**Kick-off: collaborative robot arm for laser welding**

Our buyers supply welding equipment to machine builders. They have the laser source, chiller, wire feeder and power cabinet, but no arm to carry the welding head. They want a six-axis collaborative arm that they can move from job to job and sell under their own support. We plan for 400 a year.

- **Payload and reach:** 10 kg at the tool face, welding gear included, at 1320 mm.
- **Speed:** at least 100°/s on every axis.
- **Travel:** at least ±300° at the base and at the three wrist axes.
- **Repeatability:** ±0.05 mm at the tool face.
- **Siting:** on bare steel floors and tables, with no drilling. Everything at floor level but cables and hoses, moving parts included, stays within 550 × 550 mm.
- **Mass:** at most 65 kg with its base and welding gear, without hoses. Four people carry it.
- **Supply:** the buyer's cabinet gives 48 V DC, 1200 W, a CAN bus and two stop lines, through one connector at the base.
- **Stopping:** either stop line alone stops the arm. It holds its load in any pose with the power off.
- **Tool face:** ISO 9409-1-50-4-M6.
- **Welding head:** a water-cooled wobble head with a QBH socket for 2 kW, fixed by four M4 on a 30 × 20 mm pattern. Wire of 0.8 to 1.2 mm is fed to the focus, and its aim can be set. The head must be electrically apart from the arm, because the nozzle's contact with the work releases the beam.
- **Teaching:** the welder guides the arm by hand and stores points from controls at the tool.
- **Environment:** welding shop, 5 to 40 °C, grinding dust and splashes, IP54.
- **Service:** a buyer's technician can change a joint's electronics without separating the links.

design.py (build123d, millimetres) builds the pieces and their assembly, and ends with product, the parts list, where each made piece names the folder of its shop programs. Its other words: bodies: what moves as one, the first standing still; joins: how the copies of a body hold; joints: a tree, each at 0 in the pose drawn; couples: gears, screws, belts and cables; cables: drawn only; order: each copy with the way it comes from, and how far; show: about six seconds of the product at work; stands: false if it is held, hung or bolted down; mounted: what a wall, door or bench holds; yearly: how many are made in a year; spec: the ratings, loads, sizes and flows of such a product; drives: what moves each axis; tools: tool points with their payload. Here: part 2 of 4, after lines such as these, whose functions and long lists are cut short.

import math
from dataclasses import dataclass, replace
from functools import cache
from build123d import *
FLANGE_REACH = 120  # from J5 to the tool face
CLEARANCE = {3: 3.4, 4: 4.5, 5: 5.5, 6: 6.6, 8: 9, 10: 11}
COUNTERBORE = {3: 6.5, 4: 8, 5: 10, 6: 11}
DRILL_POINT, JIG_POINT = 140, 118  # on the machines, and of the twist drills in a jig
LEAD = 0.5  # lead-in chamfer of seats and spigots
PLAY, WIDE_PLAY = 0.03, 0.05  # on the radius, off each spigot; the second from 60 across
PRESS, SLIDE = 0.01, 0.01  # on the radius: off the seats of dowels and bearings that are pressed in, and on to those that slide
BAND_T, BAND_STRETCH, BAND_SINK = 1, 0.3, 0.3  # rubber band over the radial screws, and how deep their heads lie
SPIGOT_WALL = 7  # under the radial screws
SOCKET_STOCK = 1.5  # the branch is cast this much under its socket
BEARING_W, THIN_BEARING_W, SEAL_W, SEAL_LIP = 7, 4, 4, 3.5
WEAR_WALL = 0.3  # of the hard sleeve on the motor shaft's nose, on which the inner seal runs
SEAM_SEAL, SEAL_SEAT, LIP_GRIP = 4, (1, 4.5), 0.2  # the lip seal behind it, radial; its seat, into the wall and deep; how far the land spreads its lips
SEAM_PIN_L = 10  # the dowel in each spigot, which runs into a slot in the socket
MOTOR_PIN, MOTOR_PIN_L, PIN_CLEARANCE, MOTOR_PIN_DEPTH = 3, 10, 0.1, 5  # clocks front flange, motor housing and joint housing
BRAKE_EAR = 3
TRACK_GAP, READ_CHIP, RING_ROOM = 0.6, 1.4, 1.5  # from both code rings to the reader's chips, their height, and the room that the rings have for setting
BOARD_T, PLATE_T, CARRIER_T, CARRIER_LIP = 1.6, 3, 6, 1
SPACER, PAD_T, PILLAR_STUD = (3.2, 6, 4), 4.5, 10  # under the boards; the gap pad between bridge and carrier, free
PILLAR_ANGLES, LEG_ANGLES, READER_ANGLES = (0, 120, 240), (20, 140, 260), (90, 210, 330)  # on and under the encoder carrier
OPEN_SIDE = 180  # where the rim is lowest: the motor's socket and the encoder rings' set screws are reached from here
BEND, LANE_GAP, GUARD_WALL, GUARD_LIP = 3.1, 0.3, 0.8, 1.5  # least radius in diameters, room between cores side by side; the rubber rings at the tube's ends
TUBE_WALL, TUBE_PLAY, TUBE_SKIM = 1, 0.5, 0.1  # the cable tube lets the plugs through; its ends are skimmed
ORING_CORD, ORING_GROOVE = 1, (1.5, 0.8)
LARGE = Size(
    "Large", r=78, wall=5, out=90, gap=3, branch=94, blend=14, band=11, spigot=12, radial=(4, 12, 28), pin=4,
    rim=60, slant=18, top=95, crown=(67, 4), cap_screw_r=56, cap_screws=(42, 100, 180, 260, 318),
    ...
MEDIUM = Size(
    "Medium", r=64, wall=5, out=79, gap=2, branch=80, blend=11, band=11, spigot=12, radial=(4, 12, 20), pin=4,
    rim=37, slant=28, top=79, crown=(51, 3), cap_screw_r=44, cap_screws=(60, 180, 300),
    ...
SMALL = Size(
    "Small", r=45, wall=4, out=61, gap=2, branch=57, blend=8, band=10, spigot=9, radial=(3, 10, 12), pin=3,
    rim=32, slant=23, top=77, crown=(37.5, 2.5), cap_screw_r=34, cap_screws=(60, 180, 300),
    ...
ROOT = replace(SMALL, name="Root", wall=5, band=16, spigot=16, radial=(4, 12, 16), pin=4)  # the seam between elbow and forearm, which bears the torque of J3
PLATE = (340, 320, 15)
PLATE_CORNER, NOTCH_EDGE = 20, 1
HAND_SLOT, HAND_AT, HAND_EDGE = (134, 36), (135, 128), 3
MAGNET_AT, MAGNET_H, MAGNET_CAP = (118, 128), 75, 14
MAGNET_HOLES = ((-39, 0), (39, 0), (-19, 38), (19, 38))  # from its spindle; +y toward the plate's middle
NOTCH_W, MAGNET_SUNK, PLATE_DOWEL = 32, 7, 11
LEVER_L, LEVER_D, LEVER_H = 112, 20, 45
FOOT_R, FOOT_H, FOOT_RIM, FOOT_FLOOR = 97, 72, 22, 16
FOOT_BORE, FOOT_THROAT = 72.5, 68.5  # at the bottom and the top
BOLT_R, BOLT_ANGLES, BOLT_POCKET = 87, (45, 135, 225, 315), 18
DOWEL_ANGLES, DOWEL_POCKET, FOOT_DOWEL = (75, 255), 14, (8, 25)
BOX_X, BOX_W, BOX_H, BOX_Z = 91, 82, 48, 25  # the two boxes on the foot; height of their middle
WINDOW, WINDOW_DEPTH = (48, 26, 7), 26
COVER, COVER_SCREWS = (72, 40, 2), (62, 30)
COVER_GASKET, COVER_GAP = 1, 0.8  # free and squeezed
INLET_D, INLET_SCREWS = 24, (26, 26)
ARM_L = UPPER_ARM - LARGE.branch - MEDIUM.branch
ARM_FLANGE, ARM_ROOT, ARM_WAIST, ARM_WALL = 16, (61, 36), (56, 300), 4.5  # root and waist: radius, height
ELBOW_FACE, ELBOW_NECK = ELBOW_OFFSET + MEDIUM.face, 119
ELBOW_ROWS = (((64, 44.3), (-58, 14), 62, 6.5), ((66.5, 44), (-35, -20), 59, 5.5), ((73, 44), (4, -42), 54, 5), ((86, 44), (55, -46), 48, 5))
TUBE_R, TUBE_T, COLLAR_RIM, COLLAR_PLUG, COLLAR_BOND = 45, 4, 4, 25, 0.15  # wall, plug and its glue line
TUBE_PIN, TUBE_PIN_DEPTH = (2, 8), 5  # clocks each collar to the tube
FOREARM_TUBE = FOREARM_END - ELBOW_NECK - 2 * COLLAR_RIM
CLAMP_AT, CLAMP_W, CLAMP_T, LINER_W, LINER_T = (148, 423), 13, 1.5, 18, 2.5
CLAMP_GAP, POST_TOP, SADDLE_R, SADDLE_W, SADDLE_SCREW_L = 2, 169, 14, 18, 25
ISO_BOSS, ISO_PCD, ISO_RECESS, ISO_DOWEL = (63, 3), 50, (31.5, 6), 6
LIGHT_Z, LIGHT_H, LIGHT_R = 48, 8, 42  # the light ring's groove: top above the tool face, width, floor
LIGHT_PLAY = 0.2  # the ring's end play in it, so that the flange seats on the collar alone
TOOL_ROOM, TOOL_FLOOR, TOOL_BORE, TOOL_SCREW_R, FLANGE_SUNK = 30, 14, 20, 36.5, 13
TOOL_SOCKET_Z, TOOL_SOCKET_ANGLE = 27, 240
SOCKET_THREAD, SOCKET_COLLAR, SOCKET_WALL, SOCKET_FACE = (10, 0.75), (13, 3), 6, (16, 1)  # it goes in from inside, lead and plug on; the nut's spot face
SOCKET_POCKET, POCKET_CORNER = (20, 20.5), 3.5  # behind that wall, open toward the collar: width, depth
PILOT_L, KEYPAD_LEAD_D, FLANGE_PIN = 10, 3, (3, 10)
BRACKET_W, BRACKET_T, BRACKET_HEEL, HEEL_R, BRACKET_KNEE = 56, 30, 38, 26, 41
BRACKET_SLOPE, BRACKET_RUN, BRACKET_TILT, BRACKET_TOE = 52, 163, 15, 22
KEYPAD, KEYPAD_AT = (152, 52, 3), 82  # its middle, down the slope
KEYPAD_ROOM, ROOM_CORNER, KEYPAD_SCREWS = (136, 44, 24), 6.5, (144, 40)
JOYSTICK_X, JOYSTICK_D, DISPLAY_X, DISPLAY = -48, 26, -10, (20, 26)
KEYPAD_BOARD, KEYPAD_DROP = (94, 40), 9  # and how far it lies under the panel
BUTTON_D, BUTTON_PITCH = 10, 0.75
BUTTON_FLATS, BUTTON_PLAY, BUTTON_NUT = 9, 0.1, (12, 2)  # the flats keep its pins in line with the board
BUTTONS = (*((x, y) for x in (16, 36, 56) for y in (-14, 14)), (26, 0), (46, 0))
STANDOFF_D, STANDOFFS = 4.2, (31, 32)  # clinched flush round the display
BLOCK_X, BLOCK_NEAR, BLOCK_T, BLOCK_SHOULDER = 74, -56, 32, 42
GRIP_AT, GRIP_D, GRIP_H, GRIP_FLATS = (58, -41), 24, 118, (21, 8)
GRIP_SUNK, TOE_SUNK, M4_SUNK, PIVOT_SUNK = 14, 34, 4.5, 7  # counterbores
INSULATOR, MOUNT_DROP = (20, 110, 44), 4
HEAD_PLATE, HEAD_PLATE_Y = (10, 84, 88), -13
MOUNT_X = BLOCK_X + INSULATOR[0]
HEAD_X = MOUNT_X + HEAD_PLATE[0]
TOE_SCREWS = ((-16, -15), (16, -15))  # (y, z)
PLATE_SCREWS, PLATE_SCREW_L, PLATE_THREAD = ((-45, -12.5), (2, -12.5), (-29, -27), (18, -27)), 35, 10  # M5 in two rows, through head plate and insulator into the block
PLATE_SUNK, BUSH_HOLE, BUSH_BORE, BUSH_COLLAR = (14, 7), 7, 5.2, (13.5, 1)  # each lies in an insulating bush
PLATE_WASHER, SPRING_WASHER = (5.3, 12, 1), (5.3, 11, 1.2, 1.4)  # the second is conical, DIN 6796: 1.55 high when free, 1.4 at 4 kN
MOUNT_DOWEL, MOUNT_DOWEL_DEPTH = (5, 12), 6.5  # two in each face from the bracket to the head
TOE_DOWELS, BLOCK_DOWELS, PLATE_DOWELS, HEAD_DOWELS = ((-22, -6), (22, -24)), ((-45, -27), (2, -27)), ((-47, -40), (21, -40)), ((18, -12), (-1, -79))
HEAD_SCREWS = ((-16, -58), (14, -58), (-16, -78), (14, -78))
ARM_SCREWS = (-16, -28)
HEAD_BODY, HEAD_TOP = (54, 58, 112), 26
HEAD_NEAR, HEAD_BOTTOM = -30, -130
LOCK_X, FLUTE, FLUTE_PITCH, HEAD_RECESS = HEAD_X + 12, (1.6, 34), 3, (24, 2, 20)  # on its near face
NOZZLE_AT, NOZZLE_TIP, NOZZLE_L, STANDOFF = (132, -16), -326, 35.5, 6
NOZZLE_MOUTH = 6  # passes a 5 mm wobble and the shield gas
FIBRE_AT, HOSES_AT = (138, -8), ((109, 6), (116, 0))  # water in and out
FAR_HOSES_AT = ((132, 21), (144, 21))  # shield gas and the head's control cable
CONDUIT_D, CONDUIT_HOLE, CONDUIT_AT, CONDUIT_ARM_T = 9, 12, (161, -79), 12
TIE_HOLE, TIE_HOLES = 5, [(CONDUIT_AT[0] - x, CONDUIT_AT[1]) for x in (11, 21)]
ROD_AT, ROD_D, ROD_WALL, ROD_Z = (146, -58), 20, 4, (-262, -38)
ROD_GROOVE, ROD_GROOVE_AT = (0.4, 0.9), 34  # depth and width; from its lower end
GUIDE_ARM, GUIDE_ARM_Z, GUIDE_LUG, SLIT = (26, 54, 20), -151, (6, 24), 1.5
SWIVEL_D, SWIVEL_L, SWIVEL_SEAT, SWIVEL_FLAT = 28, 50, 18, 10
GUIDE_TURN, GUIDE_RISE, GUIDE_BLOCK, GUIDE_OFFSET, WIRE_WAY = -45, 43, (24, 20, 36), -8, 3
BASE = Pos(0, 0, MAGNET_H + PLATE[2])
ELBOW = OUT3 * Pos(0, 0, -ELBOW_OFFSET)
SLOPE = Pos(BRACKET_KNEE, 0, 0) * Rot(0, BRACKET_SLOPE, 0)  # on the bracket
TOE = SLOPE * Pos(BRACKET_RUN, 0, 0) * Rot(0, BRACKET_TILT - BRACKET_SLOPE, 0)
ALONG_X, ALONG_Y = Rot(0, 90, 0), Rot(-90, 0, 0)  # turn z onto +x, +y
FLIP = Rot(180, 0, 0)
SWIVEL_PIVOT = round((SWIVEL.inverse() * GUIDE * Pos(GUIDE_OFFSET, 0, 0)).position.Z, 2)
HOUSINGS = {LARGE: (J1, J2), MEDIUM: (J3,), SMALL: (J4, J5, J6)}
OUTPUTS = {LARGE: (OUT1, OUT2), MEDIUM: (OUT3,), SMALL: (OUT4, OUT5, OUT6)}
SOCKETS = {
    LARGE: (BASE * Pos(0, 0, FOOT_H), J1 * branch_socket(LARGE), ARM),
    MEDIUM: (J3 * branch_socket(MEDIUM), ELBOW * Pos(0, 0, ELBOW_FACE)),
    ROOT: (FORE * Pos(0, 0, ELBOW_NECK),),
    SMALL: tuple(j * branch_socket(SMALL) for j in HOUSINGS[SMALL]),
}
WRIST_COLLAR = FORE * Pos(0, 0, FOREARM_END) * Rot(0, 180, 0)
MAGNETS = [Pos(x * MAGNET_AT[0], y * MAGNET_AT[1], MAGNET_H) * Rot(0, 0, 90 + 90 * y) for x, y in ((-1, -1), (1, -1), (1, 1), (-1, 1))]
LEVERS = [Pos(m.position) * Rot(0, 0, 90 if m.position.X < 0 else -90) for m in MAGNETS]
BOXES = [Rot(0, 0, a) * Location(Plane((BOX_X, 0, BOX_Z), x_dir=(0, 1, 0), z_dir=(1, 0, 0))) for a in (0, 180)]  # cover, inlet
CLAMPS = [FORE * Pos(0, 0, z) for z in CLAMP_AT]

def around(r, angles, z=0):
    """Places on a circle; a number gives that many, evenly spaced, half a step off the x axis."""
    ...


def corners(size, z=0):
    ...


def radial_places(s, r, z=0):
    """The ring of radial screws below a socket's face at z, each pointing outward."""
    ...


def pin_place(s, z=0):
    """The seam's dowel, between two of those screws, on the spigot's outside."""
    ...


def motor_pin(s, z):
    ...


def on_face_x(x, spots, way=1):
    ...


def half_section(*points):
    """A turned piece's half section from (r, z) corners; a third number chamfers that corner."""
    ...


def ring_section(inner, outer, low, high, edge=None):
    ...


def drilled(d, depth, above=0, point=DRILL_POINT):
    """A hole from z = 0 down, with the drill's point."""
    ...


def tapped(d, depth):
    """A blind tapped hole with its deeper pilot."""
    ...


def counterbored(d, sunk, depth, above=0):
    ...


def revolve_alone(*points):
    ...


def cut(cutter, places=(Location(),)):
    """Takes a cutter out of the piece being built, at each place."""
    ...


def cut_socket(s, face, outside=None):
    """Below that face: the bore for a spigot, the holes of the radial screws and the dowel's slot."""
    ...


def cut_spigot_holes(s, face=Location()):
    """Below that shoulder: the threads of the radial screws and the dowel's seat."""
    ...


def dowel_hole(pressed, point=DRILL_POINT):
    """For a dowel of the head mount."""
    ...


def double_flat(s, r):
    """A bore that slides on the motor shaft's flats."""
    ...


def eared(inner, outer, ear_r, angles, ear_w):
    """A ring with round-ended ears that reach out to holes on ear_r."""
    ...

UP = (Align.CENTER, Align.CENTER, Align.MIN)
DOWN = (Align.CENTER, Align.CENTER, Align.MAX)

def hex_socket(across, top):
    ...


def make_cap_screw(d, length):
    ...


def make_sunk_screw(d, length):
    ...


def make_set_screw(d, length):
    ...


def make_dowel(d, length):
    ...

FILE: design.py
@cache
def make_lip_seal(r):
    """Its open side is at z = 0."""
    outer = r + SEAL_LIP
    with BuildPart() as seal:
        revolve(half_section((r, 0.8), (r + 0.8, 0.4), (r + 1.2, SEAL_W - 1), (outer - 1, SEAL_W - 1), (outer - 1, 0), (outer, 0), (outer, SEAL_W), (r + 0.5, SEAL_W)), Axis.Z)
    return seal.part


@cache
def make_wear_sleeve(s):
    with BuildPart() as sleeve:
        bore, outside, end = s.nose_r - 2 * PRESS, s.nose_r + WEAR_WALL, s.shaft_z[0] + LEAD
        revolve(half_section((bore, end), (outside, end + 0.8), (outside, s.thread_z), (bore, s.thread_z)), Axis.Z)
    return sleeve.part


@cache
def make_seam_seal(s):
    """One lip keeps the grease in, the other the grit out. Its open side is at z = 0."""
    r, outer = s.land_r - LIP_GRIP, s.mouth_r
    with BuildPart() as seal:
        revolve(half_section((r, 1.2), (r + 0.8, 0.8), (r + 1.6, SEAL_W - 1), (outer - 1, SEAL_W - 1), (outer - 1, 0), (outer, 0), (outer, SEAL_W), (r, SEAL_W), (r + 0.8, SEAL_W - 1)), Axis.Z)
    return seal.part


@cache
def make_oring(r):
    with BuildPart() as ring:
        Torus(r, ORING_CORD / 2)
    return ring.part


def brake_disc_z(s):
    return s.brake_z + s.brake_l - 6, s.brake_z + s.brake_l - 2


@cache
def make_brake(s):
    (low, high), outer = brake_disc_z(s), s.brake_r
    with BuildPart() as brake:
        with BuildSketch(Plane.XY.offset(s.brake_z)):
            add(eared(s.shaft_r + 1, outer - 1, s.pillar_r, LEG_ANGLES, s.legs[1] + 2.5))
            with Locations(*around(s.pillar_r, LEG_ANGLES)):
                Circle(CLEARANCE[s.legs[0]] / 2, mode=Mode.SUBTRACT)
        extrude(amount=BRAKE_EAR)
        revolve(ring_section(s.shaft_r + 1, outer, s.brake_z + BRAKE_EAR, s.brake_z + s.brake_l), Axis.Z)
        revolve(ring_section(s.shaft_r, outer - 2, low - 0.1, high + 0.1), Axis.Z, mode=Mode.SUBTRACT)
    return brake.part


@cache
def make_brake_disc(s):
    low, high = brake_disc_z(s)
    with BuildPart() as disc:
        with BuildSketch(Plane.XY.offset(low)):
            Circle(s.brake_r - 2.5)
            add(double_flat(s, s.drive_r + SLIDE), mode=Mode.SUBTRACT)
        extrude(amount=high - low)
    return disc.part


RING_SCREW = {"motor": 10, "output": 3}  # M3 set screws: their lengths, which are the hubs' walls; the one on the thin tube has a soft tip and takes 0.1 N m


def ring_screw(s, which):
    """The top of a ring's set screw, whose tip bears on the shaft or the tube."""
    r, z = {"motor": (s.end_r - PLAY, s.ring_z + 2.5), "output": (s.tube_r - TUBE_SKIM, s.reader_z + 0.1)}[which]
    return Rot(0, 0, OPEN_SIDE) * Pos(r + RING_SCREW[which], 0, z) * ALONG_X


@cache
def make_motor_ring(s):
    """It slides on the shaft's end until its screw locks it."""
    track, outer, top = s.end_r + 5.5, s.end_r + RING_SCREW["motor"], s.track_z
    with BuildPart() as ring:
        revolve(half_section((s.end_r, s.ring_z), (outer, s.ring_z), (outer, top), (track, top), (track, s.shaft_z[1]), (s.end_r, s.shaft_z[1])), Axis.Z)
        cut(drilled(3, RING_SCREW["motor"] + 0.5, 1), [ring_screw(s, "motor")])
    return ring.part


@cache
def make_output_ring(s):
    """It slides on the tube until its screw locks it, is hollowed over the motor shaft's end, and runs in the carrier's bearing."""
    bore, hub, journal, track = s.tube_r - TUBE_SKIM + SLIDE, s.tube_r + RING_SCREW["output"], s.tube_bearing[1], s.end_r + 5
    low, hollow, shoulder, top = s.shaft_z[1] + 0.5, s.shaft_z[1] + RING_ROOM, s.tube_bearing_z - 0.4, s.carrier_top - 0.5
    with BuildPart() as ring:
        revolve(half_section((bore, hollow, 0.3), (s.end_r + 0.5, hollow), (s.end_r + 0.5, low), (track, low), (track, s.track_z), (hub, s.track_z), (hub, shoulder), (journal, shoulder),
                             (journal, top, 0.4), (bore, top)), Axis.Z)
        cut(drilled(3, RING_SCREW["output"] + 0.5, 1), [ring_screw(s, "output")])
    return ring.part


@cache
def make_reader(s):
    with BuildPart() as reader:
        with BuildSketch():
            add(eared(s.tube_r + 3.5, s.end_r + 11, s.reader_screw_r, READER_ANGLES, 7))
            with Locations(*around(s.reader_screw_r, READER_ANGLES)):
                Circle(1.6, mode=Mode.SUBTRACT)
        extrude(amount=BOARD_T)
        with Locations(*around(s.end_r + 3, [0]), *around(s.end_r + 8, [180])):
            Box(4, 6, READ_CHIP, align=DOWN)
    return reader.part


@cache
def make_thermal_pad(s):
    with BuildPart() as pad:
        Box(*s.pad, PAD_T, align=UP)
    return pad.part


@cache
def make_cable_guard(s):
    """One lines each end of the cable tube. It keeps the cores off the edge and leaves them free to turn and slide; they are laid in through its slit."""
    bore, seat, lip = s.opening_r - GUARD_WALL, 1.02 * s.opening_r, s.opening_r + 0.9
    with BuildPart() as guard:
        revolve(half_section((bore, -3, 0.3), (seat, -3, 0.3), (seat, 0), (lip, 0), (lip, GUARD_LIP, 0.5), (bore, GUARD_LIP, 0.8)), Axis.Z, 358)
    return guard.part


# ---------------------------------------------------------------- base
def hand_slots():
    return [Pos(x * HAND_AT[0], 0) * Rot(0, 0, 90) for x in (-1, 1)] + [Pos(0, y * HAND_AT[1]) for y in (-1, 1)]


def magnet_screws(z):
    return [Pos((m * Pos(*hole)).position.X, (m * Pos(*hole)).position.Y, z) for m in MAGNETS for hole in MAGNET_HOLES]


def plate_outline():
    with BuildSketch() as sketch:
        Rectangle(*PLATE[:2])
        chamfer(sketch.vertices(), PLATE_CORNER)
        with Locations(*[(m.position.X, math.copysign(PLATE[1] / 2, m.position.Y)) for m in MAGNETS]):
            SlotCenterToCenter(PLATE[1] - 2 * MAGNET_AT[1], NOTCH_W, rotation=90, mode=Mode.SUBTRACT)
        fillet([v for v in sketch.vertices() if math.isclose(abs(v.Y), PLATE[1] / 2) and abs(v.X) < PLATE[0] / 2 - PLATE_CORNER - 1], NOTCH_EDGE)  # the notches' mouths
    return sketch.sketch


def make_base_plate():
    with BuildPart() as plate:
        extrude(plate_outline(), -PLATE[2])
        with BuildSketch():
            with Locations(*hand_slots()):
                SlotOverall(*HAND_SLOT)
        extrude(amount=-PLATE[2], mode=Mode.SUBTRACT)
        fillet([e for w in plate.faces().sort_by(Axis.Z)[-1].inner_wires() for e in w.edges()], HAND_EDGE)
        cut(counterbored(6, MAGNET_SUNK, PLATE[2]), magnet_screws(0))
        with Locations(*around(BOLT_R, BOLT_ANGLES)):
            Hole(5)
        cut(drilled(FOOT_DOWEL[0] - 2 * PRESS, PLATE_DOWEL), around(BOLT_R, DOWEL_ANGLES))
    return plate.part


def magnet_outline(inset):
    with BuildSketch() as sketch:
        with Locations((0, 8)):
            Rectangle(96 - 2 * inset, 80 - 2 * inset)
        chamfer(sketch.vertices(), 14)
    return sketch.sketch


def make_magnet():
    with BuildPart() as body:
        extrude(magnet_outline(3).moved(Pos(0, 0, -MAGNET_CAP)), MAGNET_CAP - MAGNET_H)
        with Locations((0, 0, -MAGNET_H)):
            Box(16, 100, 3, align=UP, mode=Mode.SUBTRACT)
    return body.part


def make_magnet_cap():
    with BuildPart() as cap:
        extrude(magnet_outline(0), -MAGNET_CAP)
        Cylinder(NOTCH_W / 2 - 1, PLATE[2] + 6, align=UP)
        with Locations((0, 0, PLATE[2] + 6)):
            Cylinder(6.05, 24, align=DOWN, mode=Mode.SUBTRACT)
        with Locations((0, 0, -3)):
            Cylinder(9.1, 4.2, align=UP, mode=Mode.SUBTRACT)
        with Locations(*MAGNET_HOLES):
            Cylinder(3, 12, align=DOWN, mode=Mode.SUBTRACT)
    return cap.part


def make_magnet_lever():
    hub_z = PLATE[2] + 6.1
    with BuildPart() as lever:
        revolve(half_section((0, -2.9), (9, -2.9), (9, 1.1), (6, 1.1), (6, hub_z), (12, hub_z), (12, LEVER_H - 12), (0, LEVER_H - 12)), Axis.Z)
        with BuildSketch(Plane.XZ):
            with Locations((8, LEVER_H - 2)):
                RectangleRounded(50, 28, 9)
        extrude(amount=7, both=True)
        with Locations(Pos(0, 0, LEVER_H) * ALONG_X):
            add(revolve_alone((0, -28), (8.5, -28, 1.5), (8.5, 30), (LEVER_D / 2, 34), (LEVER_D / 2, LEVER_L, 2), (0, LEVER_L)))
        with Locations((0, 0, LEVER_H + 11)):
            Cylinder(5, 4, align=UP)  # thumb button that frees its latch
        with Locations(Pos(0, 0, LEVER_H - 4) * ALONG_Y):
            Cylinder(4, 24)
    return lever.part


def foot_outline(stock=0):
    """Half section of the foot, with stock as cast: a low drum that sweeps up to the joint."""
    s, top, shoulder = LARGE, FOOT_H + stock, FOOT_H - LARGE.band
    rebate = [(s.neck - 0.3, top)] if stock else [(s.seat_r, shoulder), (s.seat_r, top)]
    with BuildSketch(Plane.XZ) as sketch:
        with BuildLine():
            Polyline((s.neck, shoulder), *rebate, (FOOT_THROAT, top), (FOOT_BORE, 0), (FOOT_R, 0), (FOOT_R - 0.6, FOOT_RIM - 3))
            ThreePointArc((FOOT_R - 0.6, FOOT_RIM - 3), (FOOT_R - 1.2, FOOT_RIM - 0.7), (FOOT_R - 2.8, FOOT_RIM + 1.2))
            RadiusArc((FOOT_R - 2.8, FOOT_RIM + 1.2), (s.neck, shoulder), 60)
        make_face()
    return sketch.sketch


@cache
def foot_skin(stock=0):
    with BuildPart() as foot:
        with BuildSketch():
            RectangleRounded(2 * (BOX_X + 3), BOX_W, 4)
        extrude(amount=BOX_H, taper=1.5)
        with Locations((0, 0, BOX_H / 2)):
            Cylinder(FOOT_BORE + 2, BOX_H, mode=Mode.SUBTRACT)
        revolve(foot_outline(stock).rotate(Axis.Z, 90), Axis.Z)
    return foot.part


def foot_pockets():
    with BuildSketch(Plane.XY.offset(FOOT_FLOOR)) as sketch:
        for angles, width in ((BOLT_ANGLES, BOLT_POCKET), (DOWEL_ANGLES, DOWEL_POCKET)):
            with Locations(*around(BOLT_R + 10, angles)):
                SlotCenterToCenter(20, width)
    return sketch.sketch


def make_foot():
    with BuildPart() as foot:
        add(foot_skin())
        for box in BOXES:
            split(bisect_by=Plane(box), keep=Keep.BOTTOM)
        cut_socket(LARGE, Pos(0, 0, FOOT_H))
        extrude(foot_pockets(), FOOT_H, mode=Mode.SUBTRACT)
        with Locations(*around(BOLT_R, BOLT_ANGLES)):
            Hole(CLEARANCE[10] / 2)
        with Locations(*around(BOLT_R, DOWEL_ANGLES)):
            Hole(FOOT_DOWEL[0] / 2 + SLIDE)
        with BuildSketch(Plane(BOXES[0])):
            RectangleRounded(*WINDOW)
        with BuildSketch(Plane(BOXES[1])):
            Circle(INLET_D / 2)
        extrude(amount=-WINDOW_DEPTH, mode=Mode.SUBTRACT)
        cut(tapped(3, 7), [box * p for box, size in zip(BOXES, (COVER_SCREWS, INLET_SCREWS)) for p in corners(size)])
    return foot.part


def cover_outline():
    with BuildSketch() as sketch:
        RectangleRounded(*COVER[:2], 4)
        with Locations(*corners(COVER_SCREWS)):
            Circle(CLEARANCE[3] / 2, mode=Mode.SUBTRACT)
    return sketch.sketch


def make_foot_cover():
    with BuildPart() as cover:
        extrude(cover_outline(), COVER[2])
    return cover.part


def make_foot_gasket():
    with BuildPart() as gasket:
        with BuildSketch():
            add(cover_outline())
            RectangleRounded(*WINDOW, mode=Mode.SUBTRACT)
        extrude(amount=COVER_GASKET)
    return gasket.part


def make_inlet():
    with BuildPart() as inlet:
        with BuildSketch():
            RectangleRounded(34, 34, 4)
            with Locations(*corners(INLET_SCREWS)):
                Circle(CLEARANCE[3] / 2, mode=Mode.SUBTRACT)
        extrude(amount=2)
        revolve(half_section((0, -10), (INLET_D / 2 - 0.3, -10), (INLET_D / 2 - 0.3, 3), (14, 3), (14, 11, 1), (11, 11), (11, 17, 2), (0, 17)), Axis.Z)
    return inlet.part


# ---------------------------------------------------------------- upper arm, elbow, forearm
def arm_outline(stock=0):
    """Half section of the upper arm; with stock, as cast."""
    low, high = -LARGE.spigot - stock, ARM_L + MEDIUM.spigot + stock
    big, small = LARGE.socket_r - WIDE_PLAY + stock, MEDIUM.socket_r - WIDE_PLAY + stock
    root, waist, rim, shoulder = ARM_ROOT, ARM_WAIST, LARGE.neck, MEDIUM.neck
    with BuildSketch(Plane.XZ) as sketch:
        with BuildLine():
            Polyline((LARGE.socket_r - SPIGOT_WALL, 2), (LARGE.socket_r - SPIGOT_WALL, low), (big - LEAD, low), (big, low + LEAD), (big, -stock), (rim, -stock), (rim, ARM_FLANGE - 5))
            RadiusArc((rim, ARM_FLANGE - 5), (rim - 4, ARM_FLANGE), -5)
            RadiusArc((rim - 4, ARM_FLANGE), root, 19)
            ThreePointArc(root, waist, (waist[0] + 2, ARM_L - 40))
            RadiusArc((waist[0] + 2, ARM_L - 40), (shoulder, ARM_L - 8), 130)
            Polyline((shoulder, ARM_L - 8), (shoulder, ARM_L + stock), (small, ARM_L + stock), (small, high - LEAD), (small - LEAD, high),
                     (MEDIUM.socket_r - SPIGOT_WALL, high), (MEDIUM.socket_r - SPIGOT_WALL, ARM_L - 2), (waist[0] + 5 - ARM_WALL, ARM_L - 14), (waist[0] + 2 - ARM_WALL, ARM_L - 40))
            ThreePointArc((waist[0] + 2 - ARM_WALL, ARM_L - 40), (waist[0] - ARM_WALL, waist[1]), (root[0] - ARM_WALL, root[1]))
            RadiusArc((root[0] - ARM_WALL, root[1]), (LARGE.socket_r - SPIGOT_WALL, 2), -90)
        make_face()
    return sketch.sketch


ARM_SPIGOTS = ((LARGE, Location()), (MEDIUM, Pos(0, 0, ARM_L) * FLIP))


def make_upper_arm():
    with BuildPart() as arm:
        revolve(arm_outline(), Axis.Z)
        for s, shoulder in ARM_SPIGOTS:
            cut_spigot_holes(s, shoulder)
    return arm.part


def elbow_section(inner, outer, half, wall):
    a, b = Vector(inner[0], 0, inner[1]), Vector(outer[0], 0, outer[1])
    plane, deep = Plane((a + b) / 2, x_dir=a - b, z_dir=(a - b).cross(Vector(0, 1, 0))), (a - b).length / 2 - wall
    points = [plane.from_local_coords((deep * math.cos(t), (half - wall) * math.sin(t))) for t in (math.radians(k * 15) for k in range(25))]
    headings = [plane.y_dir, -plane.x_dir, -plane.y_dir, plane.x_dir, plane.y_dir]
    return Face(Wire([Edge.make_spline(points[6 * k:6 * k + 7], tangents=headings[k:k + 2], scale=False) for k in range(4)]))


@cache
def elbow_bend(hollow=False):
    big, small, z, x = MEDIUM.neck, ROOT.neck, ELBOW_FACE - MEDIUM.band, ELBOW_NECK - ROOT.band
    first = ((big, z), (-big, z), big, big - MEDIUM.socket_r + SOCKET_STOCK)
    last = ((x, small), (x, -small), small, small - ROOT.socket_r + SOCKET_STOCK)
    with BuildPart() as bend:
        loft([elbow_section(*row[:3], row[3] if hollow else 0) for row in (first, *ELBOW_ROWS, last)])
    return bend.part


ELBOW_SOCKETS = ((MEDIUM, Pos(0, 0, ELBOW_FACE)), (ROOT, ELBOW.inverse() * SOCKETS[ROOT][0]))


def make_elbow():
    with BuildPart() as elbow:
        add(elbow_bend())
        for s, socket in ELBOW_SOCKETS:
            with Locations(socket):
                Cylinder(s.seat_r, s.band, align=DOWN)
        for s, socket in ELBOW_SOCKETS:
            cut_socket(s, socket)
        cut(elbow_bend(hollow=True))
    return elbow.part


COLLAR_PIN = Pos(TUBE_R - TUBE_T / 2, 0, 0)
TUBE_PIN_HOLES = (COLLAR_PIN * FLIP, Pos(0, 0, FOREARM_TUBE) * Rot(0, 0, 180) * COLLAR_PIN)


def make_forearm_tube():
    with BuildPart() as tube:
        revolve(ring_section(TUBE_R - TUBE_T, TUBE_R, 0, FOREARM_TUBE), Axis.Z)
        cut(drilled(TUBE_PIN[0] + 2 * SLIDE, TUBE_PIN_DEPTH), TUBE_PIN_HOLES)
    return tube.part


def make_forearm_collar(s=SMALL):
    plug, end = TUBE_R - TUBE_T - COLLAR_BOND, COLLAR_RIM + COLLAR_PLUG
    with BuildPart() as collar:
        revolve(half_section((s.socket_r - SPIGOT_WALL, -s.spigot, LEAD), (s.socket_r - WIDE_PLAY, -s.spigot, LEAD), (s.socket_r - WIDE_PLAY, 0), (TUBE_R, 0, LEAD), (TUBE_R, COLLAR_RIM, LEAD),
                             (plug, COLLAR_RIM), (plug, end, 1), (plug - 3, end), (plug - 3, COLLAR_RIM + 4), (s.socket_r - SPIGOT_WALL, 2)), Axis.Z)
        cut_spigot_holes(s)
        with Locations(COLLAR_PIN):
            Cylinder(TUBE_PIN[0] / 2 - PRESS, COLLAR_RIM, align=UP, mode=Mode.SUBTRACT)
    return collar.part


def make_root_collar():
    return make_forearm_collar(ROOT)


# ---------------------------------------------------------------- pipe clamps and posts for the sleeve (bought)
@cache
def make_strap(r, width, gap, boss):
    """Half a pipe clamp, on +y; the half with the boss has tapped ears, the other plain holes."""
    ear = r + CLAMP_T + 8
    with BuildPart() as strap:
        with BuildSketch():
            Circle(r + CLAMP_T)
            with Locations((0, gap)):
                Rectangle(2 * ear + 12, 3, align=(Align.CENTER, Align.MIN))
            Circle(r, mode=Mode.SUBTRACT)
            split(bisect_by=Plane.XZ.offset(-gap), keep=Keep.BOTTOM)
        extrude(amount=width / 2, both=True)
        with Locations(*[Pos(x * ear, gap, 0) * ALONG_Y for x in (-1, 1)]):
            Cylinder(3 if boss else 3.3, 3, align=UP, mode=Mode.SUBTRACT)
        if boss:
            extrude(hex_socket(12, r + 0.6).moved(ALONG_Y), 12)
            with Locations(Pos(0, r + 2.6, 0) * ALONG_Y):
                Cylinder(4, 10, align=UP, mode=Mode.SUBTRACT)
    return strap.part


def make_liner():
    r = TUBE_R + LINER_T
    with BuildPart() as liner:
        revolve(half_section((TUBE_R, -LINER_W / 2), (r + 1.5, -LINER_W / 2), (r + 1.5, -CLAMP_W / 2), (r, -CLAMP_W / 2),
                             (r, CLAMP_W / 2), (r + 1.5, CLAMP_W / 2), (r + 1.5, LINER_W / 2), (TUBE_R, LINER_W / 2)), Axis.Z)
    return liner.part


POST_FOOT = TUBE_R + LINER_T + 3.9
POST_L = 99


def make_post():
    with BuildPart() as post:
        revolve(half_section((0, -POST_L), (4, -POST_L, 0.6), (4, 0), (0, 0)), Axis.Z)
    return post.part


# ---------------------------------------------------------------- tool flange; origin on the tool face
COLLAR_TOP = FLANGE_REACH + SMALL.face
LIGHT_LOW = LIGHT_Z - LIGHT_H
TOOL_SOCKET = Rot(0, 0, TOOL_SOCKET_ANGLE) * Pos(SMALL.r - SOCKET_FACE[1], 0, TOOL_SOCKET_Z) * ALONG_X
LIGHT_LEAD_Z, LIGHT_SLOT = LIGHT_LOW + 2.5, (4, 4)  # the ring's lead slides into a slot that is open toward the flange: width, depth
FLANGE_PIN_AT = Pos(-TOOL_SCREW_R, 0, LIGHT_LOW)
TOOL_BOARD_R, TOOL_BOARD_OPENING = TOOL_ROOM - 1, 5
TOOL_BOARD_Z = TOOL_FLOOR + SPACER[2]
TOOL_BOARD_SCREWS = around(24, (90, 270), TOOL_FLOOR)
TOOL_PLUGS = dict(light=(21.5, 0), keypad=(23, 52), bus=(21, 128), power=(19.5, 175), socket=(23, 226))  # radius and angle on the board


def make_tool_collar():
    s = SMALL
    with BuildPart() as collar:
        revolve(half_section((TOOL_ROOM - 4, LIGHT_LOW - 2), (TOOL_ROOM - WIDE_PLAY, LIGHT_LOW - 2, LEAD), (TOOL_ROOM - WIDE_PLAY, LIGHT_LOW), (LIGHT_R - 0.05, LIGHT_LOW, LEAD),
                             (LIGHT_R - 0.05, LIGHT_Z), (s.r, LIGHT_Z), (s.r, COLLAR_TOP), (TOOL_ROOM - 4, COLLAR_TOP)), Axis.Z)
        cut_socket(s, Pos(0, 0, COLLAR_TOP), s.r)
        with Locations(*around(TOOL_SCREW_R, 6, LIGHT_LOW)):
            Cylinder(1.5, LIGHT_H, align=UP, mode=Mode.SUBTRACT)
        with Locations(FLANGE_PIN_AT):
            Cylinder(FLANGE_PIN[0] / 2 + SLIDE, LIGHT_H, align=UP, mode=Mode.SUBTRACT)
        with Locations((0, 0, LIGHT_LOW + LIGHT_SLOT[1])):
            Box(s.r, LIGHT_SLOT[0], LIGHT_H, align=(Align.MIN, Align.CENTER, Align.MAX), mode=Mode.SUBTRACT)
    return collar.part


def make_light_ring():
    with BuildPart() as ring:
        revolve(ring_section(LIGHT_R, SMALL.r, LIGHT_LOW, LIGHT_Z - LIGHT_PLAY), Axis.Z)
    return ring.part


def socket_pocket():
    with BuildSketch(Plane.XY.offset(LIGHT_LOW)) as sketch:
        with Locations(*around(SMALL.r - SOCKET_FACE[1] - SOCKET_WALL, [TOOL_SOCKET_ANGLE])):
            RectangleRounded(16, SOCKET_POCKET[0], POCKET_CORNER, align=(Align.MAX, Align.CENTER))
    return sketch.sketch


def make_tool_flange():
    boss, recess = ISO_BOSS[0] / 2, ISO_RECESS[0] / 2
    with BuildPart() as flange:
        revolve(half_section((recess, 0, LEAD), (boss, 0, LEAD), (boss, ISO_BOSS[1]), (SMALL.r, ISO_BOSS[1], 1), (SMALL.r, LIGHT_LOW), (TOOL_ROOM, LIGHT_LOW, LEAD),
                             (TOOL_ROOM, TOOL_FLOOR), (TOOL_BORE / 2, TOOL_FLOOR), (TOOL_BORE / 2, ISO_RECESS[1]), (recess, ISO_RECESS[1])), Axis.Z)
        cut(tapped(6, 9), [p * FLIP for p in around(ISO_PCD / 2, 4)])
        cut(drilled(ISO_DOWEL, 8), [Pos(ISO_PCD / 2, 0, 0) * FLIP])  # H7, as ISO 9409-1 asks; the dowel is pressed into the bracket
        cut(counterbored(3, FLANGE_SUNK, LIGHT_LOW), [p * FLIP for p in around(TOOL_SCREW_R, 6, ISO_BOSS[1])])
        cut(tapped(3, 7), TOOL_BOARD_SCREWS)
        cut(drilled(FLANGE_PIN[0] - 2 * PRESS, FLANGE_PIN[1] / 2 + 0.5), [FLANGE_PIN_AT])
        extrude(socket_pocket(), -SOCKET_POCKET[1], mode=Mode.SUBTRACT)
        with Locations(TOOL_SOCKET * Pos(0, 0, SOCKET_FACE[1])):
            CounterBoreHole(SOCKET_THREAD[0] / 2 + 0.1, SOCKET_FACE[0] / 2, SOCKET_FACE[1], SOCKET_FACE[1] + SOCKET_WALL)
    return flange.part


def make_tool_socket():
    """For an M8 plug, IEC 61076-2-104."""
    barrel, collar, back = SOCKET_THREAD[0] / 2, SOCKET_COLLAR[0] / 2, -SOCKET_WALL - SOCKET_COLLAR[1]
    with BuildPart() as socket:
        revolve(half_section((0, back), (collar, back, 0.5), (collar, -SOCKET_WALL), (barrel, -SOCKET_WALL), (barrel, 3, 0.3), (4, 3), (4, -3), (2.7, -3), (2.7, 2), (0, 2)), Axis.Z)
        with Locations(*around(1.7, 7, 2), (0, 0, 2)):
            Hole(0.35, 4)
    return socket.part


def make_tool_board():
    with BuildPart() as board:
        with BuildSketch():
            Circle(TOOL_BOARD_R)
            Circle(TOOL_BOARD_OPENING, mode=Mode.SUBTRACT)
        extrude(amount=BOARD_T)
        with Locations(*TOOL_BOARD_SCREWS):
            Hole(1.6, depth=2 * TOOL_FLOOR)
    return board.part


def make_pilot_bush():
    with BuildPart() as bush:
        revolve(ring_section(TOOL_BORE / 2, ISO_RECESS[0] / 2 - PLAY, -PILOT_L / 2, PILOT_L / 2, LEAD), Axis.Z)
    return bush.part


def make_lead_grommet():
    """It shuts the flange's bore and holds the keypad's lead; its lip is caught above the pilot bush."""
    bore, seat, lip, top = KEYPAD_LEAD_D / 2, TOOL_BORE / 2 + 0.2, TOOL_BORE / 2 + 2, PILOT_L / 2
    with BuildPart() as grommet:
        revolve(half_section((bore, -top - LEAD), (seat, -top - LEAD, LEAD), (seat, top), (lip, top), (lip, ISO_RECESS[1]), (bore, ISO_RECESS[1])), Axis.Z)
    return grommet.part


# ---------------------------------------------------------------- teaching bracket
BRACKET_SUNK, BRACKET_BORE, TOE_THREAD = 14, 22, 14  # depths of its counterbores, of the bore for the lead and of the toe's threads
TOP_SCREW, TOP_SUNK, TOP_THREAD = TOE * Pos(BRACKET_TOE / 2, 0, 0), 6, 12  # the socket screw in the toe's top
LEAD_WAY_TILT, LEAD_WAY_D, LEAD_WAY_L = 100, 8, 32  # drilled from the keypad's room to the flange's middle
LEAD_WAY = Pos(0, 0, -15) * Rot(0, LEAD_WAY_TILT, 0)
LEAD_SPOT, LEAD_SPOT_D = LEAD_WAY * Pos(0, 0, LEAD_WAY_L), 10  # the spot face in that room's end wall, on which the drill starts


def bracket_outline():
    """The bracket seen from the side, in x and z."""
    def corner(place, x, z):
        p = (place * Pos(x, 0, z)).position
        return p.X, p.Z
    knee, bend = (BRACKET_T * math.tan(math.radians(a / 2)) for a in (BRACKET_SLOPE, BRACKET_SLOPE - BRACKET_TILT))
    with BuildSketch() as sketch:
        with BuildLine():
            Polyline((-BRACKET_HEEL, 0), (BRACKET_KNEE, 0), corner(TOE, 0, 0), corner(TOE, BRACKET_TOE, 0), corner(TOE, BRACKET_TOE, -BRACKET_T),
                     corner(TOE, -bend, -BRACKET_T), (BRACKET_KNEE - knee, -BRACKET_T), (-BRACKET_HEEL, -BRACKET_T), close=True)
        make_face()
        for spot, r in (((BRACKET_KNEE - knee, -BRACKET_T), 20), (corner(TOE, -bend, -BRACKET_T), 20), (corner(TOE, 0, 0), 10)):
            fillet(sketch.vertices().sort_by_distance(spot)[0], r)
    return sketch.sketch

def make_bracket():
    keypad = SLOPE * Pos(KEYPAD_AT, 0, 0)
    with BuildPart() as bracket:
        extrude(Plane.XZ * bracket_outline(), BRACKET_W / 2, both=True)
        fillet(bracket.edges().filter_by(Axis.Z).group_by(Axis.X)[0], HEEL_R)
        with BuildSketch(Plane(keypad)):
            RectangleRounded(*KEYPAD_ROOM[:2], ROOM_CORNER)
        extrude(amount=-KEYPAD_ROOM[2], mode=Mode.SUBTRACT)
        cut(tapped(3, 7), [keypad * p for p in corners(KEYPAD_SCREWS)])
        Cylinder(ISO_RECESS[0] / 2, ISO_RECESS[1], align=DOWN, mode=Mode.SUBTRACT)
        Cylinder(TOOL_BORE / 2, BRACKET_BORE, align=DOWN, mode=Mode.SUBTRACT)
        with Locations(LEAD_WAY):
            Cylinder(LEAD_WAY_D / 2, LEAD_WAY_L, align=UP, mode=Mode.SUBTRACT)
        with Locations(LEAD_SPOT):
            Cylinder(LEAD_SPOT_D / 2, LEAD_SPOT_D, align=UP, mode=Mode.SUBTRACT)
        cut(counterbored(6, BRACKET_SUNK, BRACKET_T, above=5), [p * FLIP for p in around(ISO_PCD / 2, 4, -BRACKET_T)])
        cut(drilled(ISO_DOWEL - 2 * PRESS, 8), [Pos(ISO_PCD / 2, 0, 0)])
        cut(tapped(6, TOE_THREAD), [TOE * p for p in on_face_x(BRACKET_TOE, TOE_SCREWS)])
        cut(dowel_hole(pressed=True, point=JIG_POINT), [TOE * p for p in on_face_x(BRACKET_TOE, TOE_DOWELS)])
        with Locations(TOP_SCREW):
            Cylinder(COUNTERBORE[6] / 2, TOP_SUNK, align=DOWN, mode=Mode.SUBTRACT)
        cut(tapped(6, TOP_THREAD), [TOP_SCREW * Pos(0, 0, -TOP_SUNK)])
    return bracket.part


KEYPAD_BOARD_AT = Pos(17.5, 0, -KEYPAD_DROP) * FLIP  # its parts face away from the panel
JOYSTICK_SCREWS = [Pos(JOYSTICK_X, 0) * p for p in corners((28, 28))]
STANDOFF_PLACES = [Pos(DISPLAY_X, 0) * p for p in corners(STANDOFFS)]
KEYPAD_BOARD_HOLES = [tuple((KEYPAD_BOARD_AT.inverse() * p).position)[:2] for p in STANDOFF_PLACES]


def button_outline(play=0):
    with BuildSketch() as sketch:
        Circle(BUTTON_D / 2 + play)
        Rectangle(2 * BUTTON_D, BUTTON_FLATS + 2 * play, mode=Mode.INTERSECT)
    return sketch.sketch


def make_keypad_panel():
    with BuildPart() as panel:
        with BuildSketch():
            RectangleRounded(*KEYPAD[:2], 3)
            with Locations(*corners(KEYPAD_SCREWS)):
                Circle(CLEARANCE[3] / 2, mode=Mode.SUBTRACT)
            with Locations((JOYSTICK_X, 0)):
                Circle(JOYSTICK_D / 2, mode=Mode.SUBTRACT)
            with Locations((DISPLAY_X, 0)):
                RectangleRounded(*DISPLAY, 2, mode=Mode.SUBTRACT)
            with Locations(*BUTTONS):
                add(button_outline(BUTTON_PLAY), mode=Mode.SUBTRACT)
            with Locations(*STANDOFF_PLACES):
                Circle(STANDOFF_D / 2, mode=Mode.SUBTRACT)
            with Locations(*JOYSTICK_SCREWS):
                Circle(1.5, mode=Mode.SUBTRACT)
        extrude(amount=KEYPAD[2])
    return panel.part


def make_keypad_gasket():
    with BuildPart() as gasket:
        with BuildSketch():
            RectangleRounded(*KEYPAD[:2], 3)
            RectangleRounded(*KEYPAD_ROOM[:2], ROOM_CORNER, mode=Mode.SUBTRACT)
            with Locations(*corners(KEYPAD_SCREWS)):
                Circle(CLEARANCE[3] / 2, mode=Mode.SUBTRACT)
        extrude(amount=COVER_GASKET)
    return gasket.part


def make_joystick():
    folds = [point for k, r in enumerate((16, 14, 11.5, 9)) for point in ((r - 2.5, 5 + 6 * k), (r, 8 + 6 * k))]
    with BuildPart() as stick:
        with BuildSketch():
            RectangleRounded(36, 36, 4)
            with Locations(*corners((28, 28))):
                Circle(CLEARANCE[3] / 2, mode=Mode.SUBTRACT)
        extrude(amount=4)
        revolve(half_section((0, -16), (JOYSTICK_D / 2 - 0.3, -16), (JOYSTICK_D / 2 - 0.3, 4), *folds, (4, 31), (3, 31), (3, 40), (8, 41), (11, 62), (8, 66), (0, 67)), Axis.Z)
        with Locations(*[p * Rot(0, 8, 0) for p in around(10.3, 12, 52)]):
            Cylinder(1.5, 20, mode=Mode.SUBTRACT)  # flutes
    return stick.part


def make_button():
    with BuildPart() as button:
        extrude(button_outline(), -KEYPAD_DROP - KEYPAD[2])
        revolve(half_section((0, 0), (6.5, 0), (6.5, 2, 1), (4, 2), (4, 5.5, 0.6), (0, 5.5)), Axis.Z)
    return button.part


def make_panel_nut():
    with BuildPart() as nut:
        extrude(hex_socket(BUTTON_NUT[0], 0), -BUTTON_NUT[1])
        Hole(BUTTON_D / 2)
    return nut.part


def make_standoff():
    with BuildPart() as standoff:
        revolve(ring_section(1.5, STANDOFF_D / 2, 0, KEYPAD[2] + KEYPAD_DROP), Axis.Z)
    return standoff.part


def make_keypad_board():
    with BuildPart() as board:
        Box(*KEYPAD_BOARD, BOARD_T, align=UP)
        with Locations(*KEYPAD_BOARD_HOLES):
            Hole(1.6)
    return board.part


def make_display():
    """Its frame shuts the window from below."""
    with BuildPart() as display:
        Box(DISPLAY[0] + 4, DISPLAY[1] + 6, KEYPAD_DROP, align=DOWN)
        Box(DISPLAY[0] - 2, DISPLAY[1] - 2, KEYPAD[2], align=UP)
    return display.part


# ---------------------------------------------------------------- head mount
def block_outline():
    half = BRACKET_W / 2
    with BuildSketch() as sketch:
        with BuildLine():
            Polyline((BRACKET_TOE, -half), (BLOCK_SHOULDER, BLOCK_NEAR), (BLOCK_X, BLOCK_NEAR), (BLOCK_X, half), (BRACKET_TOE, half), close=True)
        make_face()
    return sketch.sketch


BLOCK_END_HOLES = [Pos(x, BLOCK_NEAR, -19) * Rot(90, 0, 0) for x in (50, 67)]
BLOCK_PIN_HOLE = Pos(58.5, BLOCK_NEAR, -12) * Rot(90, 0, 0)
INSULATOR_HOLE = ((46, -16),)


def make_mounting_block():
    with BuildPart() as block:
        extrude(block_outline(), -BLOCK_T)
        cut(counterbored(6, TOE_SUNK, BLOCK_X - BRACKET_TOE), on_face_x(BLOCK_X, TOE_SCREWS))
        cut(tapped(5, PLATE_THREAD), on_face_x(BLOCK_X, PLATE_SCREWS))
        cut(drilled(8, 6), BLOCK_END_HOLES)
        cut(drilled(4, 4), [BLOCK_PIN_HOLE])
        cut(dowel_hole(pressed=False), on_face_x(BRACKET_TOE, TOE_DOWELS, -1))
        cut(dowel_hole(pressed=True), on_face_x(BLOCK_X, BLOCK_DOWELS))
        cut(counterbored(6, GRIP_SUNK, BLOCK_T), [Pos(*GRIP_AT, -BLOCK_T) * FLIP])
    return block.part


def make_grip():
    r = GRIP_D / 2
    with BuildPart() as grip:
        Cylinder(r, GRIP_H, align=UP)
        fillet(grip.edges().sort_by(Axis.Z)[-1], r - 2)
        with Locations(*around(GRIP_FLATS[0] / 2, (90, 270))):
            Box(r, GRIP_D, GRIP_FLATS[1], align=(Align.MIN, Align.CENTER, Align.MIN), mode=Mode.SUBTRACT)
        cut(tapped(6, 14), [FLIP])
    return grip.part


def make_insulator():
    """Squeezed between block and head plate by 16 kN, 8 N/mm2. No screw or dowel touches metal on both of its sides."""
    with BuildPart() as block:
        with Locations((BLOCK_X, 0, -MOUNT_DROP)):
            Box(*INSULATOR, align=(Align.MIN, Align.CENTER, Align.MAX))
        cut(drilled(CLEARANCE[5], INSULATOR[0]), on_face_x(MOUNT_X, PLATE_SCREWS))
        cut(dowel_hole(pressed=False), on_face_x(BLOCK_X, BLOCK_DOWELS, -1) + on_face_x(MOUNT_X, PLATE_DOWELS))
        cut(drilled(6, INSULATOR[0]), on_face_x(BLOCK_X, INSULATOR_HOLE, -1))
    return block.part


def make_head_plate():
    with BuildPart() as plate:
        with Locations((MOUNT_X, HEAD_PLATE_Y, -MOUNT_DROP)):
            Box(*HEAD_PLATE, align=(Align.MIN, Align.CENTER, Align.MAX))
        with Locations(*on_face_x(HEAD_X, PLATE_SCREWS)):
            CounterBoreHole(BUSH_HOLE / 2, PLATE_SUNK[0] / 2, PLATE_SUNK[1], HEAD_PLATE[0])
        cut(counterbored(4, M4_SUNK, HEAD_PLATE[0]), on_face_x(MOUNT_X, HEAD_SCREWS, -1))
        cut(tapped(4, 10), conduit_arm_screws(-MOUNT_DROP))
        cut(dowel_hole(pressed=True), on_face_x(MOUNT_X, PLATE_DOWELS, -1) + on_face_x(HEAD_X, HEAD_DOWELS))
    return plate.part


@cache
def make_insulating_bush():
    """Its collar stands on z = 0; the sleeve stops short of the insulator."""
    bore, sleeve, (collar, thick), end = BUSH_BORE / 2, BUSH_HOLE / 2 - WIDE_PLAY, BUSH_COLLAR, PLATE_SUNK[1] - HEAD_PLATE[0] + 0.3
    with BuildPart() as bush:
        revolve(half_section((bore, end), (sleeve, end, 0.3), (sleeve, 0), (collar / 2, 0), (collar / 2, thick), (bore, thick)), Axis.Z)
    return bush.part


@cache
def make_spring_washer():
    bore, outside, thick, high = SPRING_WASHER
    with BuildPart() as washer:
        revolve(half_section((bore / 2, high - thick), (outside / 2, 0), (outside / 2, thick), (bore / 2, high)), Axis.Z)
    return washer.part


def conduit_arm_screws(z):
    return [Pos(MOUNT_X + 4.5, y, z) for y in ARM_SCREWS]


def conduit_arm_outline():
    (x, y), left, right = CONDUIT_AT, MOUNT_X - 3, HEAD_X - 0.3
    with BuildSketch() as sketch:
        with BuildLine():
            Polyline((left, -6), (left, y - 9), (x + 9, y - 9), (x + 9, y + 9), (right, y + 9), (right, -6), close=True)
        make_face()
        for spot, r in (((left, y - 9), 20), ((right, y + 9), 8), ((x + 9, y - 9), 4), ((x + 9, y + 9), 4)):
            fillet(sketch.vertices().sort_by_distance(spot)[0], r)
    return sketch.sketch


def make_conduit_arm():
    with BuildPart() as arm:
        extrude(conduit_arm_outline(), CONDUIT_ARM_T)
        cut(counterbored(4, M4_SUNK, CONDUIT_ARM_T), conduit_arm_screws(CONDUIT_ARM_T))
        with Locations(CONDUIT_AT):
            Hole(CONDUIT_HOLE / 2)
        with Locations(*TIE_HOLES):
            Hole(TIE_HOLE / 2)
    return arm.part


def make_grommet():
    bore, seat, top = CONDUIT_D / 2 + 0.1, CONDUIT_HOLE / 2 + 0.2, CONDUIT_ARM_T
    with BuildPart() as grommet:
        revolve(half_section((bore, 0), (seat, 0, 0.5), (seat, top), (seat + 1.5, top), (seat + 1.5, top + 1.5, 0.5), (bore, top + 1.5)), Axis.Z)
    return grommet.part


# ---------------------------------------------------------------- laser head (bought)
GUIDE_ARM_SCREWS = [Pos(ROD_AT[0] + x, HEAD_NEAR, GUIDE_ARM_Z + GUIDE_ARM[2] + 14) * Rot(90, 0, 0) for x in (-7, 7)]


def make_head():
    low = HEAD_TOP - HEAD_BODY[2]
    with BuildPart() as head:
        with Locations((HEAD_X, HEAD_NEAR, HEAD_TOP)):
            Box(*HEAD_BODY, align=(Align.MIN, Align.MIN, Align.MAX))
        with Locations((HEAD_X + 6, HEAD_NEAR, low)):
            Box(HEAD_BODY[0] - 6, 44, low - HEAD_BOTTOM, align=(Align.MIN, Align.MIN, Align.MAX))
        chamfer(head.edges().filter_by(Axis.Z), 1.5)
        with Locations((HEAD_X + 6, HEAD_NEAR + 22, low - 12), (HEAD_X + 6, HEAD_NEAR + 22, low - 30)):
            Box(4, 32, 13)  # drawers of the focus lens and the window
        with Locations(Pos(HEAD_X + HEAD_BODY[0] - 12, -12, -42) * Rot(0, 45, 0)):
            add(revolve_alone((0, 0), (15, 0), (15, 24), (13.5, 24), (13.5, 48, 1.5), (0, 48)))  # wobble motor
        with Locations(*[(*at, HEAD_TOP) for at in HOSES_AT + FAR_HOSES_AT]):
            Cylinder(4.2, 10, align=UP)
        with Locations((*NOZZLE_AT, HEAD_BOTTOM)):
            add(revolve_alone((0, 0), (10, 0), (10, -26), (12.5, -27), (12.5, -36, 1.5), (0, -36)))
            Cylinder(6, 36, align=DOWN, mode=Mode.SUBTRACT)
        cut(drilled(4, 9), on_face_x(HEAD_X, HEAD_SCREWS, -1) + GUIDE_ARM_SCREWS)
        cut(dowel_hole(pressed=False), on_face_x(HEAD_X, HEAD_DOWELS, -1))
        with Locations(Pos(LOCK_X, HEAD_NEAR, low - 30) * Rot(90, 0, 0)):
            Cylinder(4, 3, align=UP)  # the window drawer's lock screw
            with Locations((0, 0, 3)):
                Box(1.2, 8, 2, mode=Mode.SUBTRACT)
        with Locations(*[(LOCK_X + k * FLUTE_PITCH, HEAD_NEAR, low - 4) for k in (-1, 0, 1)]):
            Cylinder(FLUTE[0] / 2, FLUTE[1], mode=Mode.SUBTRACT)
        with Locations((LOCK_X + 7, HEAD_NEAR, low)):
            Box(*HEAD_RECESS, align=(Align.MIN, Align.MIN, Align.MAX), mode=Mode.SUBTRACT)
        cut(drilled(3, 1.5), [Pos(HEAD_X + 10, HEAD_NEAR + 14, HEAD_TOP)])  # the heads of sunk set screws, here and in the collet
        cut(drilled(5, 1.5), [Pos(*NOZZLE_AT, HEAD_BOTTOM - 22) * Rot(0, 0, 270) * Pos(10, 0, 0) * ALONG_X])
    return head.part


def make_fibre_socket():
    with BuildPart() as socket:
        revolve(half_section((0, 0), (17, 0), (17, 12), (19, 12), (19, 22), (21, 23), (21, 46, 2), (0, 46)), Axis.Z)
        with Locations(*around(21.6, 12, 34)):
            Cylinder(2, 14, mode=Mode.SUBTRACT)
        cut(drilled(3, 1.5), [p * ALONG_X for p in around(17, [250], 6)])  # its sunk set screw
    return socket.part


def make_fibre_boot():
    with BuildPart() as boot:
        revolve(half_section((0, 0), (17, 0), (17, 5), (13, 12), (12, 22), (0, 22)), Axis.Z)
    return boot.part


def make_nozzle_tube():
    end = NOZZLE_TIP + NOZZLE_L - 7 - HEAD_BOTTOM
    with BuildPart() as tube:
        revolve(half_section((4.5, 0), (6, 0), (6, -37), (7, -37), (7, end + 38), (9.5, end + 36), (9.5, end, 0.5), (8, end), (8, end + 7), (4.5, end + 7)), Axis.Z)
    return tube.part


def make_nozzle():
    """M16 thread, 35.5 long."""
    mouth = NOZZLE_MOUTH / 2
    with BuildPart() as nozzle:
        revolve(half_section((mouth, 0), (mouth + 0.8, 0), (7.5, NOZZLE_L - 10), (9, NOZZLE_L - 10), (9, NOZZLE_L - 7), (8, NOZZLE_L - 7), (8, NOZZLE_L), (4.5, NOZZLE_L)), Axis.Z)
    return nozzle.part


# ---------------------------------------------------------------- wire guide
ROD_Y = ROD_AT[1] - HEAD_NEAR  # the guide arm's origin is on the head's face
PINCH = Pos(-GUIDE_ARM[0] / 2, ROD_Y - ROD_D / 2 - 6, GUIDE_ARM[2] / 2) * Rot(0, -90, 0)
GUIDE_ARM_AT = Pos(ROD_AT[0], HEAD_NEAR, GUIDE_ARM_Z)
SWIVEL_SCREW = Pos(0, -SWIVEL_D / 2, -SWIVEL_SEAT / 2) * Rot(90, 0, 0)
PIVOT = Pos(0, -SWIVEL_D / 2, SWIVEL_PIVOT) * Rot(90, 0, 0)
GUIDE_PIVOT = Pos(GUIDE_OFFSET, GUIDE_BLOCK[1] / 2, 0) * ALONG_Y


def make_guide_arm():
    w, length, t = GUIDE_ARM
    with BuildPart() as arm:
        Box(w, length, t, align=(Align.CENTER, Align.MAX, Align.MIN))
        Box(w, GUIDE_LUG[0], t + GUIDE_LUG[1], align=(Align.CENTER, Align.MAX, Align.MIN))
        with Locations((0, ROD_Y)):
            Hole(ROD_D / 2)
            Box(SLIT, length, 2 * t + 2, align=(Align.CENTER, Align.MAX, Align.CENTER), mode=Mode.SUBTRACT)
        cut(drilled(4, w), [PINCH])
        cut(counterbored(4, M4_SUNK, w / 2), [PINCH])
        cut(drilled(CLEARANCE[4], GUIDE_LUG[0], GUIDE_LUG[0]), [GUIDE_ARM_AT.inverse() * p for p in GUIDE_ARM_SCREWS])
    return arm.part


def rod_groove():
    return ring_section(ROD_D / 2 - ROD_GROOVE[0], ROD_D / 2 - PLAY, ROD_GROOVE_AT, ROD_GROOVE_AT + ROD_GROOVE[1])


def make_guide_rod():
    with BuildPart() as rod:
        revolve(ring_section(ROD_D / 2 - ROD_WALL, ROD_D / 2 - PLAY, 0, ROD_Z[1] - ROD_Z[0], LEAD), Axis.Z)
        revolve(rod_groove(), Axis.Z, mode=Mode.SUBTRACT)
    return rod.part


def make_swivel():
    r = SWIVEL_D / 2
    with BuildPart() as swivel:
        revolve(half_section((0, -SWIVEL_L), (r, -SWIVEL_L, 1), (r, 0, 1), (ROD_D / 2, 0, LEAD), (ROD_D / 2, -SWIVEL_SEAT), (0, -SWIVEL_SEAT)), Axis.Z)
        with Locations((0, SWIVEL_FLAT, -SWIVEL_SEAT - 3)):
            Box(SWIVEL_D, r, SWIVEL_L, align=(Align.CENTER, Align.MIN, Align.MAX), mode=Mode.SUBTRACT)
        cut(drilled(4, 6), [SWIVEL_SCREW])
        cut(counterbored(5, PIVOT_SUNK, SWIVEL_D), [PIVOT])
    return swivel.part


def make_guide_block():
    high, wide, long = GUIDE_BLOCK
    with BuildPart() as block:
        with Locations((GUIDE_OFFSET / 2, 0, 0)):
            Box(high, wide, long)
        Hole(WIRE_WAY / 2)
        cut(tapped(6, 8), [Pos(0, 0, long / 2), FLIP * Pos(0, 0, long / 2)])
        cut(drilled(5, wide), [GUIDE_PIVOT])
    return block.part


def make_conduit_fitting():
    with BuildPart() as fitting:
        extrude(hex_socket(12, 0), 9)
        revolve(half_section((0, -6), (3, -6, 0.5), (3, 9), (6, 9), (6, 20, 1), (0, 20)), Axis.Z)
        Hole(1)
    return fitting.part


def make_guide_tip():
    with BuildPart() as tip:
        revolve(half_section((0.7, 6), (3, 6, 0.5), (3, 0), (4, 0), (4, -6), (1.8, -9), (1.4, -24), (0.7, -24)), Axis.Z)
    return tip.part


# ---------------------------------------------------------------- assembly
HERE = (Location(),)


def housed(s, make, places=HERE):
    """Copies of a piece in each housing of that size; make is the piece, or the function that builds it for a size."""
    piece = make(s) if callable(make) else make
    return [joint * place * piece for joint in HOUSINGS[s] for place in places]


def carried(s, make, places=HERE):
    """The same, on each output of that size."""
    piece = make(s) if callable(make) else make
    return [joint * place * piece for joint in OUTPUTS[s] for place in places]


def at_z(*heights):
    return [Pos(0, 0, z) for z in heights]


def gear_screws(s):
    d, length, count, r = s.gear_screws
    return housed(s, make_cap_screw(d, length), [p * FLIP for p in around(r, count, s.race_z)])


def spline_screws(s):
    d, length, count, r = s.spline_screws
    return carried(s, make_cap_screw(d, length), [p * FLIP for p in around(r, count, s.floor_z)])


def radial_screws(s):
    return [socket * p * make_sunk_screw(*s.radial[:2]) for socket in SOCKETS[s] for p in radial_places(s, s.seat_r - BAND_SINK)]


def seam_dowel(s, socket):
    return socket * pin_place(s) * Pos(0, 0, -SPIGOT_WALL) * make_dowel(s.pin, SEAM_PIN_L)


def motor_dowels(s):
    return housed(s, make_dowel(MOTOR_PIN, MOTOR_PIN_L), [motor_pin(s, s.motor_z + (s.flange - MOTOR_PIN_L) / 2)])


def seam_seals(s):
    return housed(s, make_seam_seal, [Pos(0, 0, SEAL_SEAT[1] - s.out) * FLIP])


def ring_screws(s, which):
    return housed(s, make_set_screw(3, RING_SCREW[which]), [ring_screw(s, which)])


def on_legs(s, piece, z):
    return housed(s, piece, around(s.pillar_r, LEG_ANGLES, z))


def on_pillars(s, piece, z):
    return housed(s, piece, around(s.pillar_r, PILLAR_ANGLES, z))


def reader_screws(s):
    return [p * FLIP for p in around(s.reader_screw_r, READER_ANGLES, s.reader_z)]


def clamp_screws(r, gap):
    return [Pos(x * (r + CLAMP_T + 8), -3 - gap, 0) * Rot(90, 0, 0) for x in (-1, 1)]


STRAP_R = TUBE_R + LINER_T
SADDLES = [clamp * Pos(0, POST_TOP, 0) * Rot(0, 0, 180) for clamp in CLAMPS]
COLLARS = (SOCKETS[ROOT][0], WRIST_COLLAR)
*MOUNT_DOWELS, LAST_DOWEL = [p for x, spots in ((BRACKET_TOE, TOE_DOWELS), (BLOCK_X, BLOCK_DOWELS), (MOUNT_X, PLATE_DOWELS), (HEAD_X, HEAD_DOWELS)) for p in on_face_x(x - MOUNT_DOWEL[1] / 2, spots)]
TO_ROUND_DOWEL = (LAST_DOWEL.inverse() * MOUNT_DOWELS[-1]).position
DIAMOND_PIN = LAST_DOWEL * Rot(0, 0, math.degrees(math.atan2(TO_ROUND_DOWEL.Y, TO_ROUND_DOWEL.X)))
BUSH_X = HEAD_X - PLATE_SUNK[1]
WASHER_X = BUSH_X + BUSH_COLLAR[1]
SPRING_X = WASHER_X + PLATE_WASHER[2]

if __name__ == "__main__":
    assembly = Compound(children=[
        BASE * make_base_plate(),  # Base plate-1
        *[m * piece for piece in [make_magnet()] for m in MAGNETS],  # Magnet
        *[m * piece for piece in [make_magnet_cap()] for m in MAGNETS],  # Magnet cap
        *[m * piece for piece in [make_magnet_lever()] for m in LEVERS],  # Magnet lever
        *[BASE * p * make_cap_screw(6, 16) for p in magnet_screws(-MAGNET_SUNK)],  # Magnet screw
        BASE * make_foot(),  # Foot-1
        *[BASE * p * make_cap_screw(10, 30) for p in around(BOLT_R, BOLT_ANGLES, FOOT_FLOOR)],  # Foot bolt
        *[BASE * p * make_dowel(*FOOT_DOWEL) for p in around(BOLT_R, DOWEL_ANGLES, 1 - PLATE_DOWEL)],  # Foot dowel
        BASE * BOXES[0] * make_foot_gasket(),  # Foot gasket-1
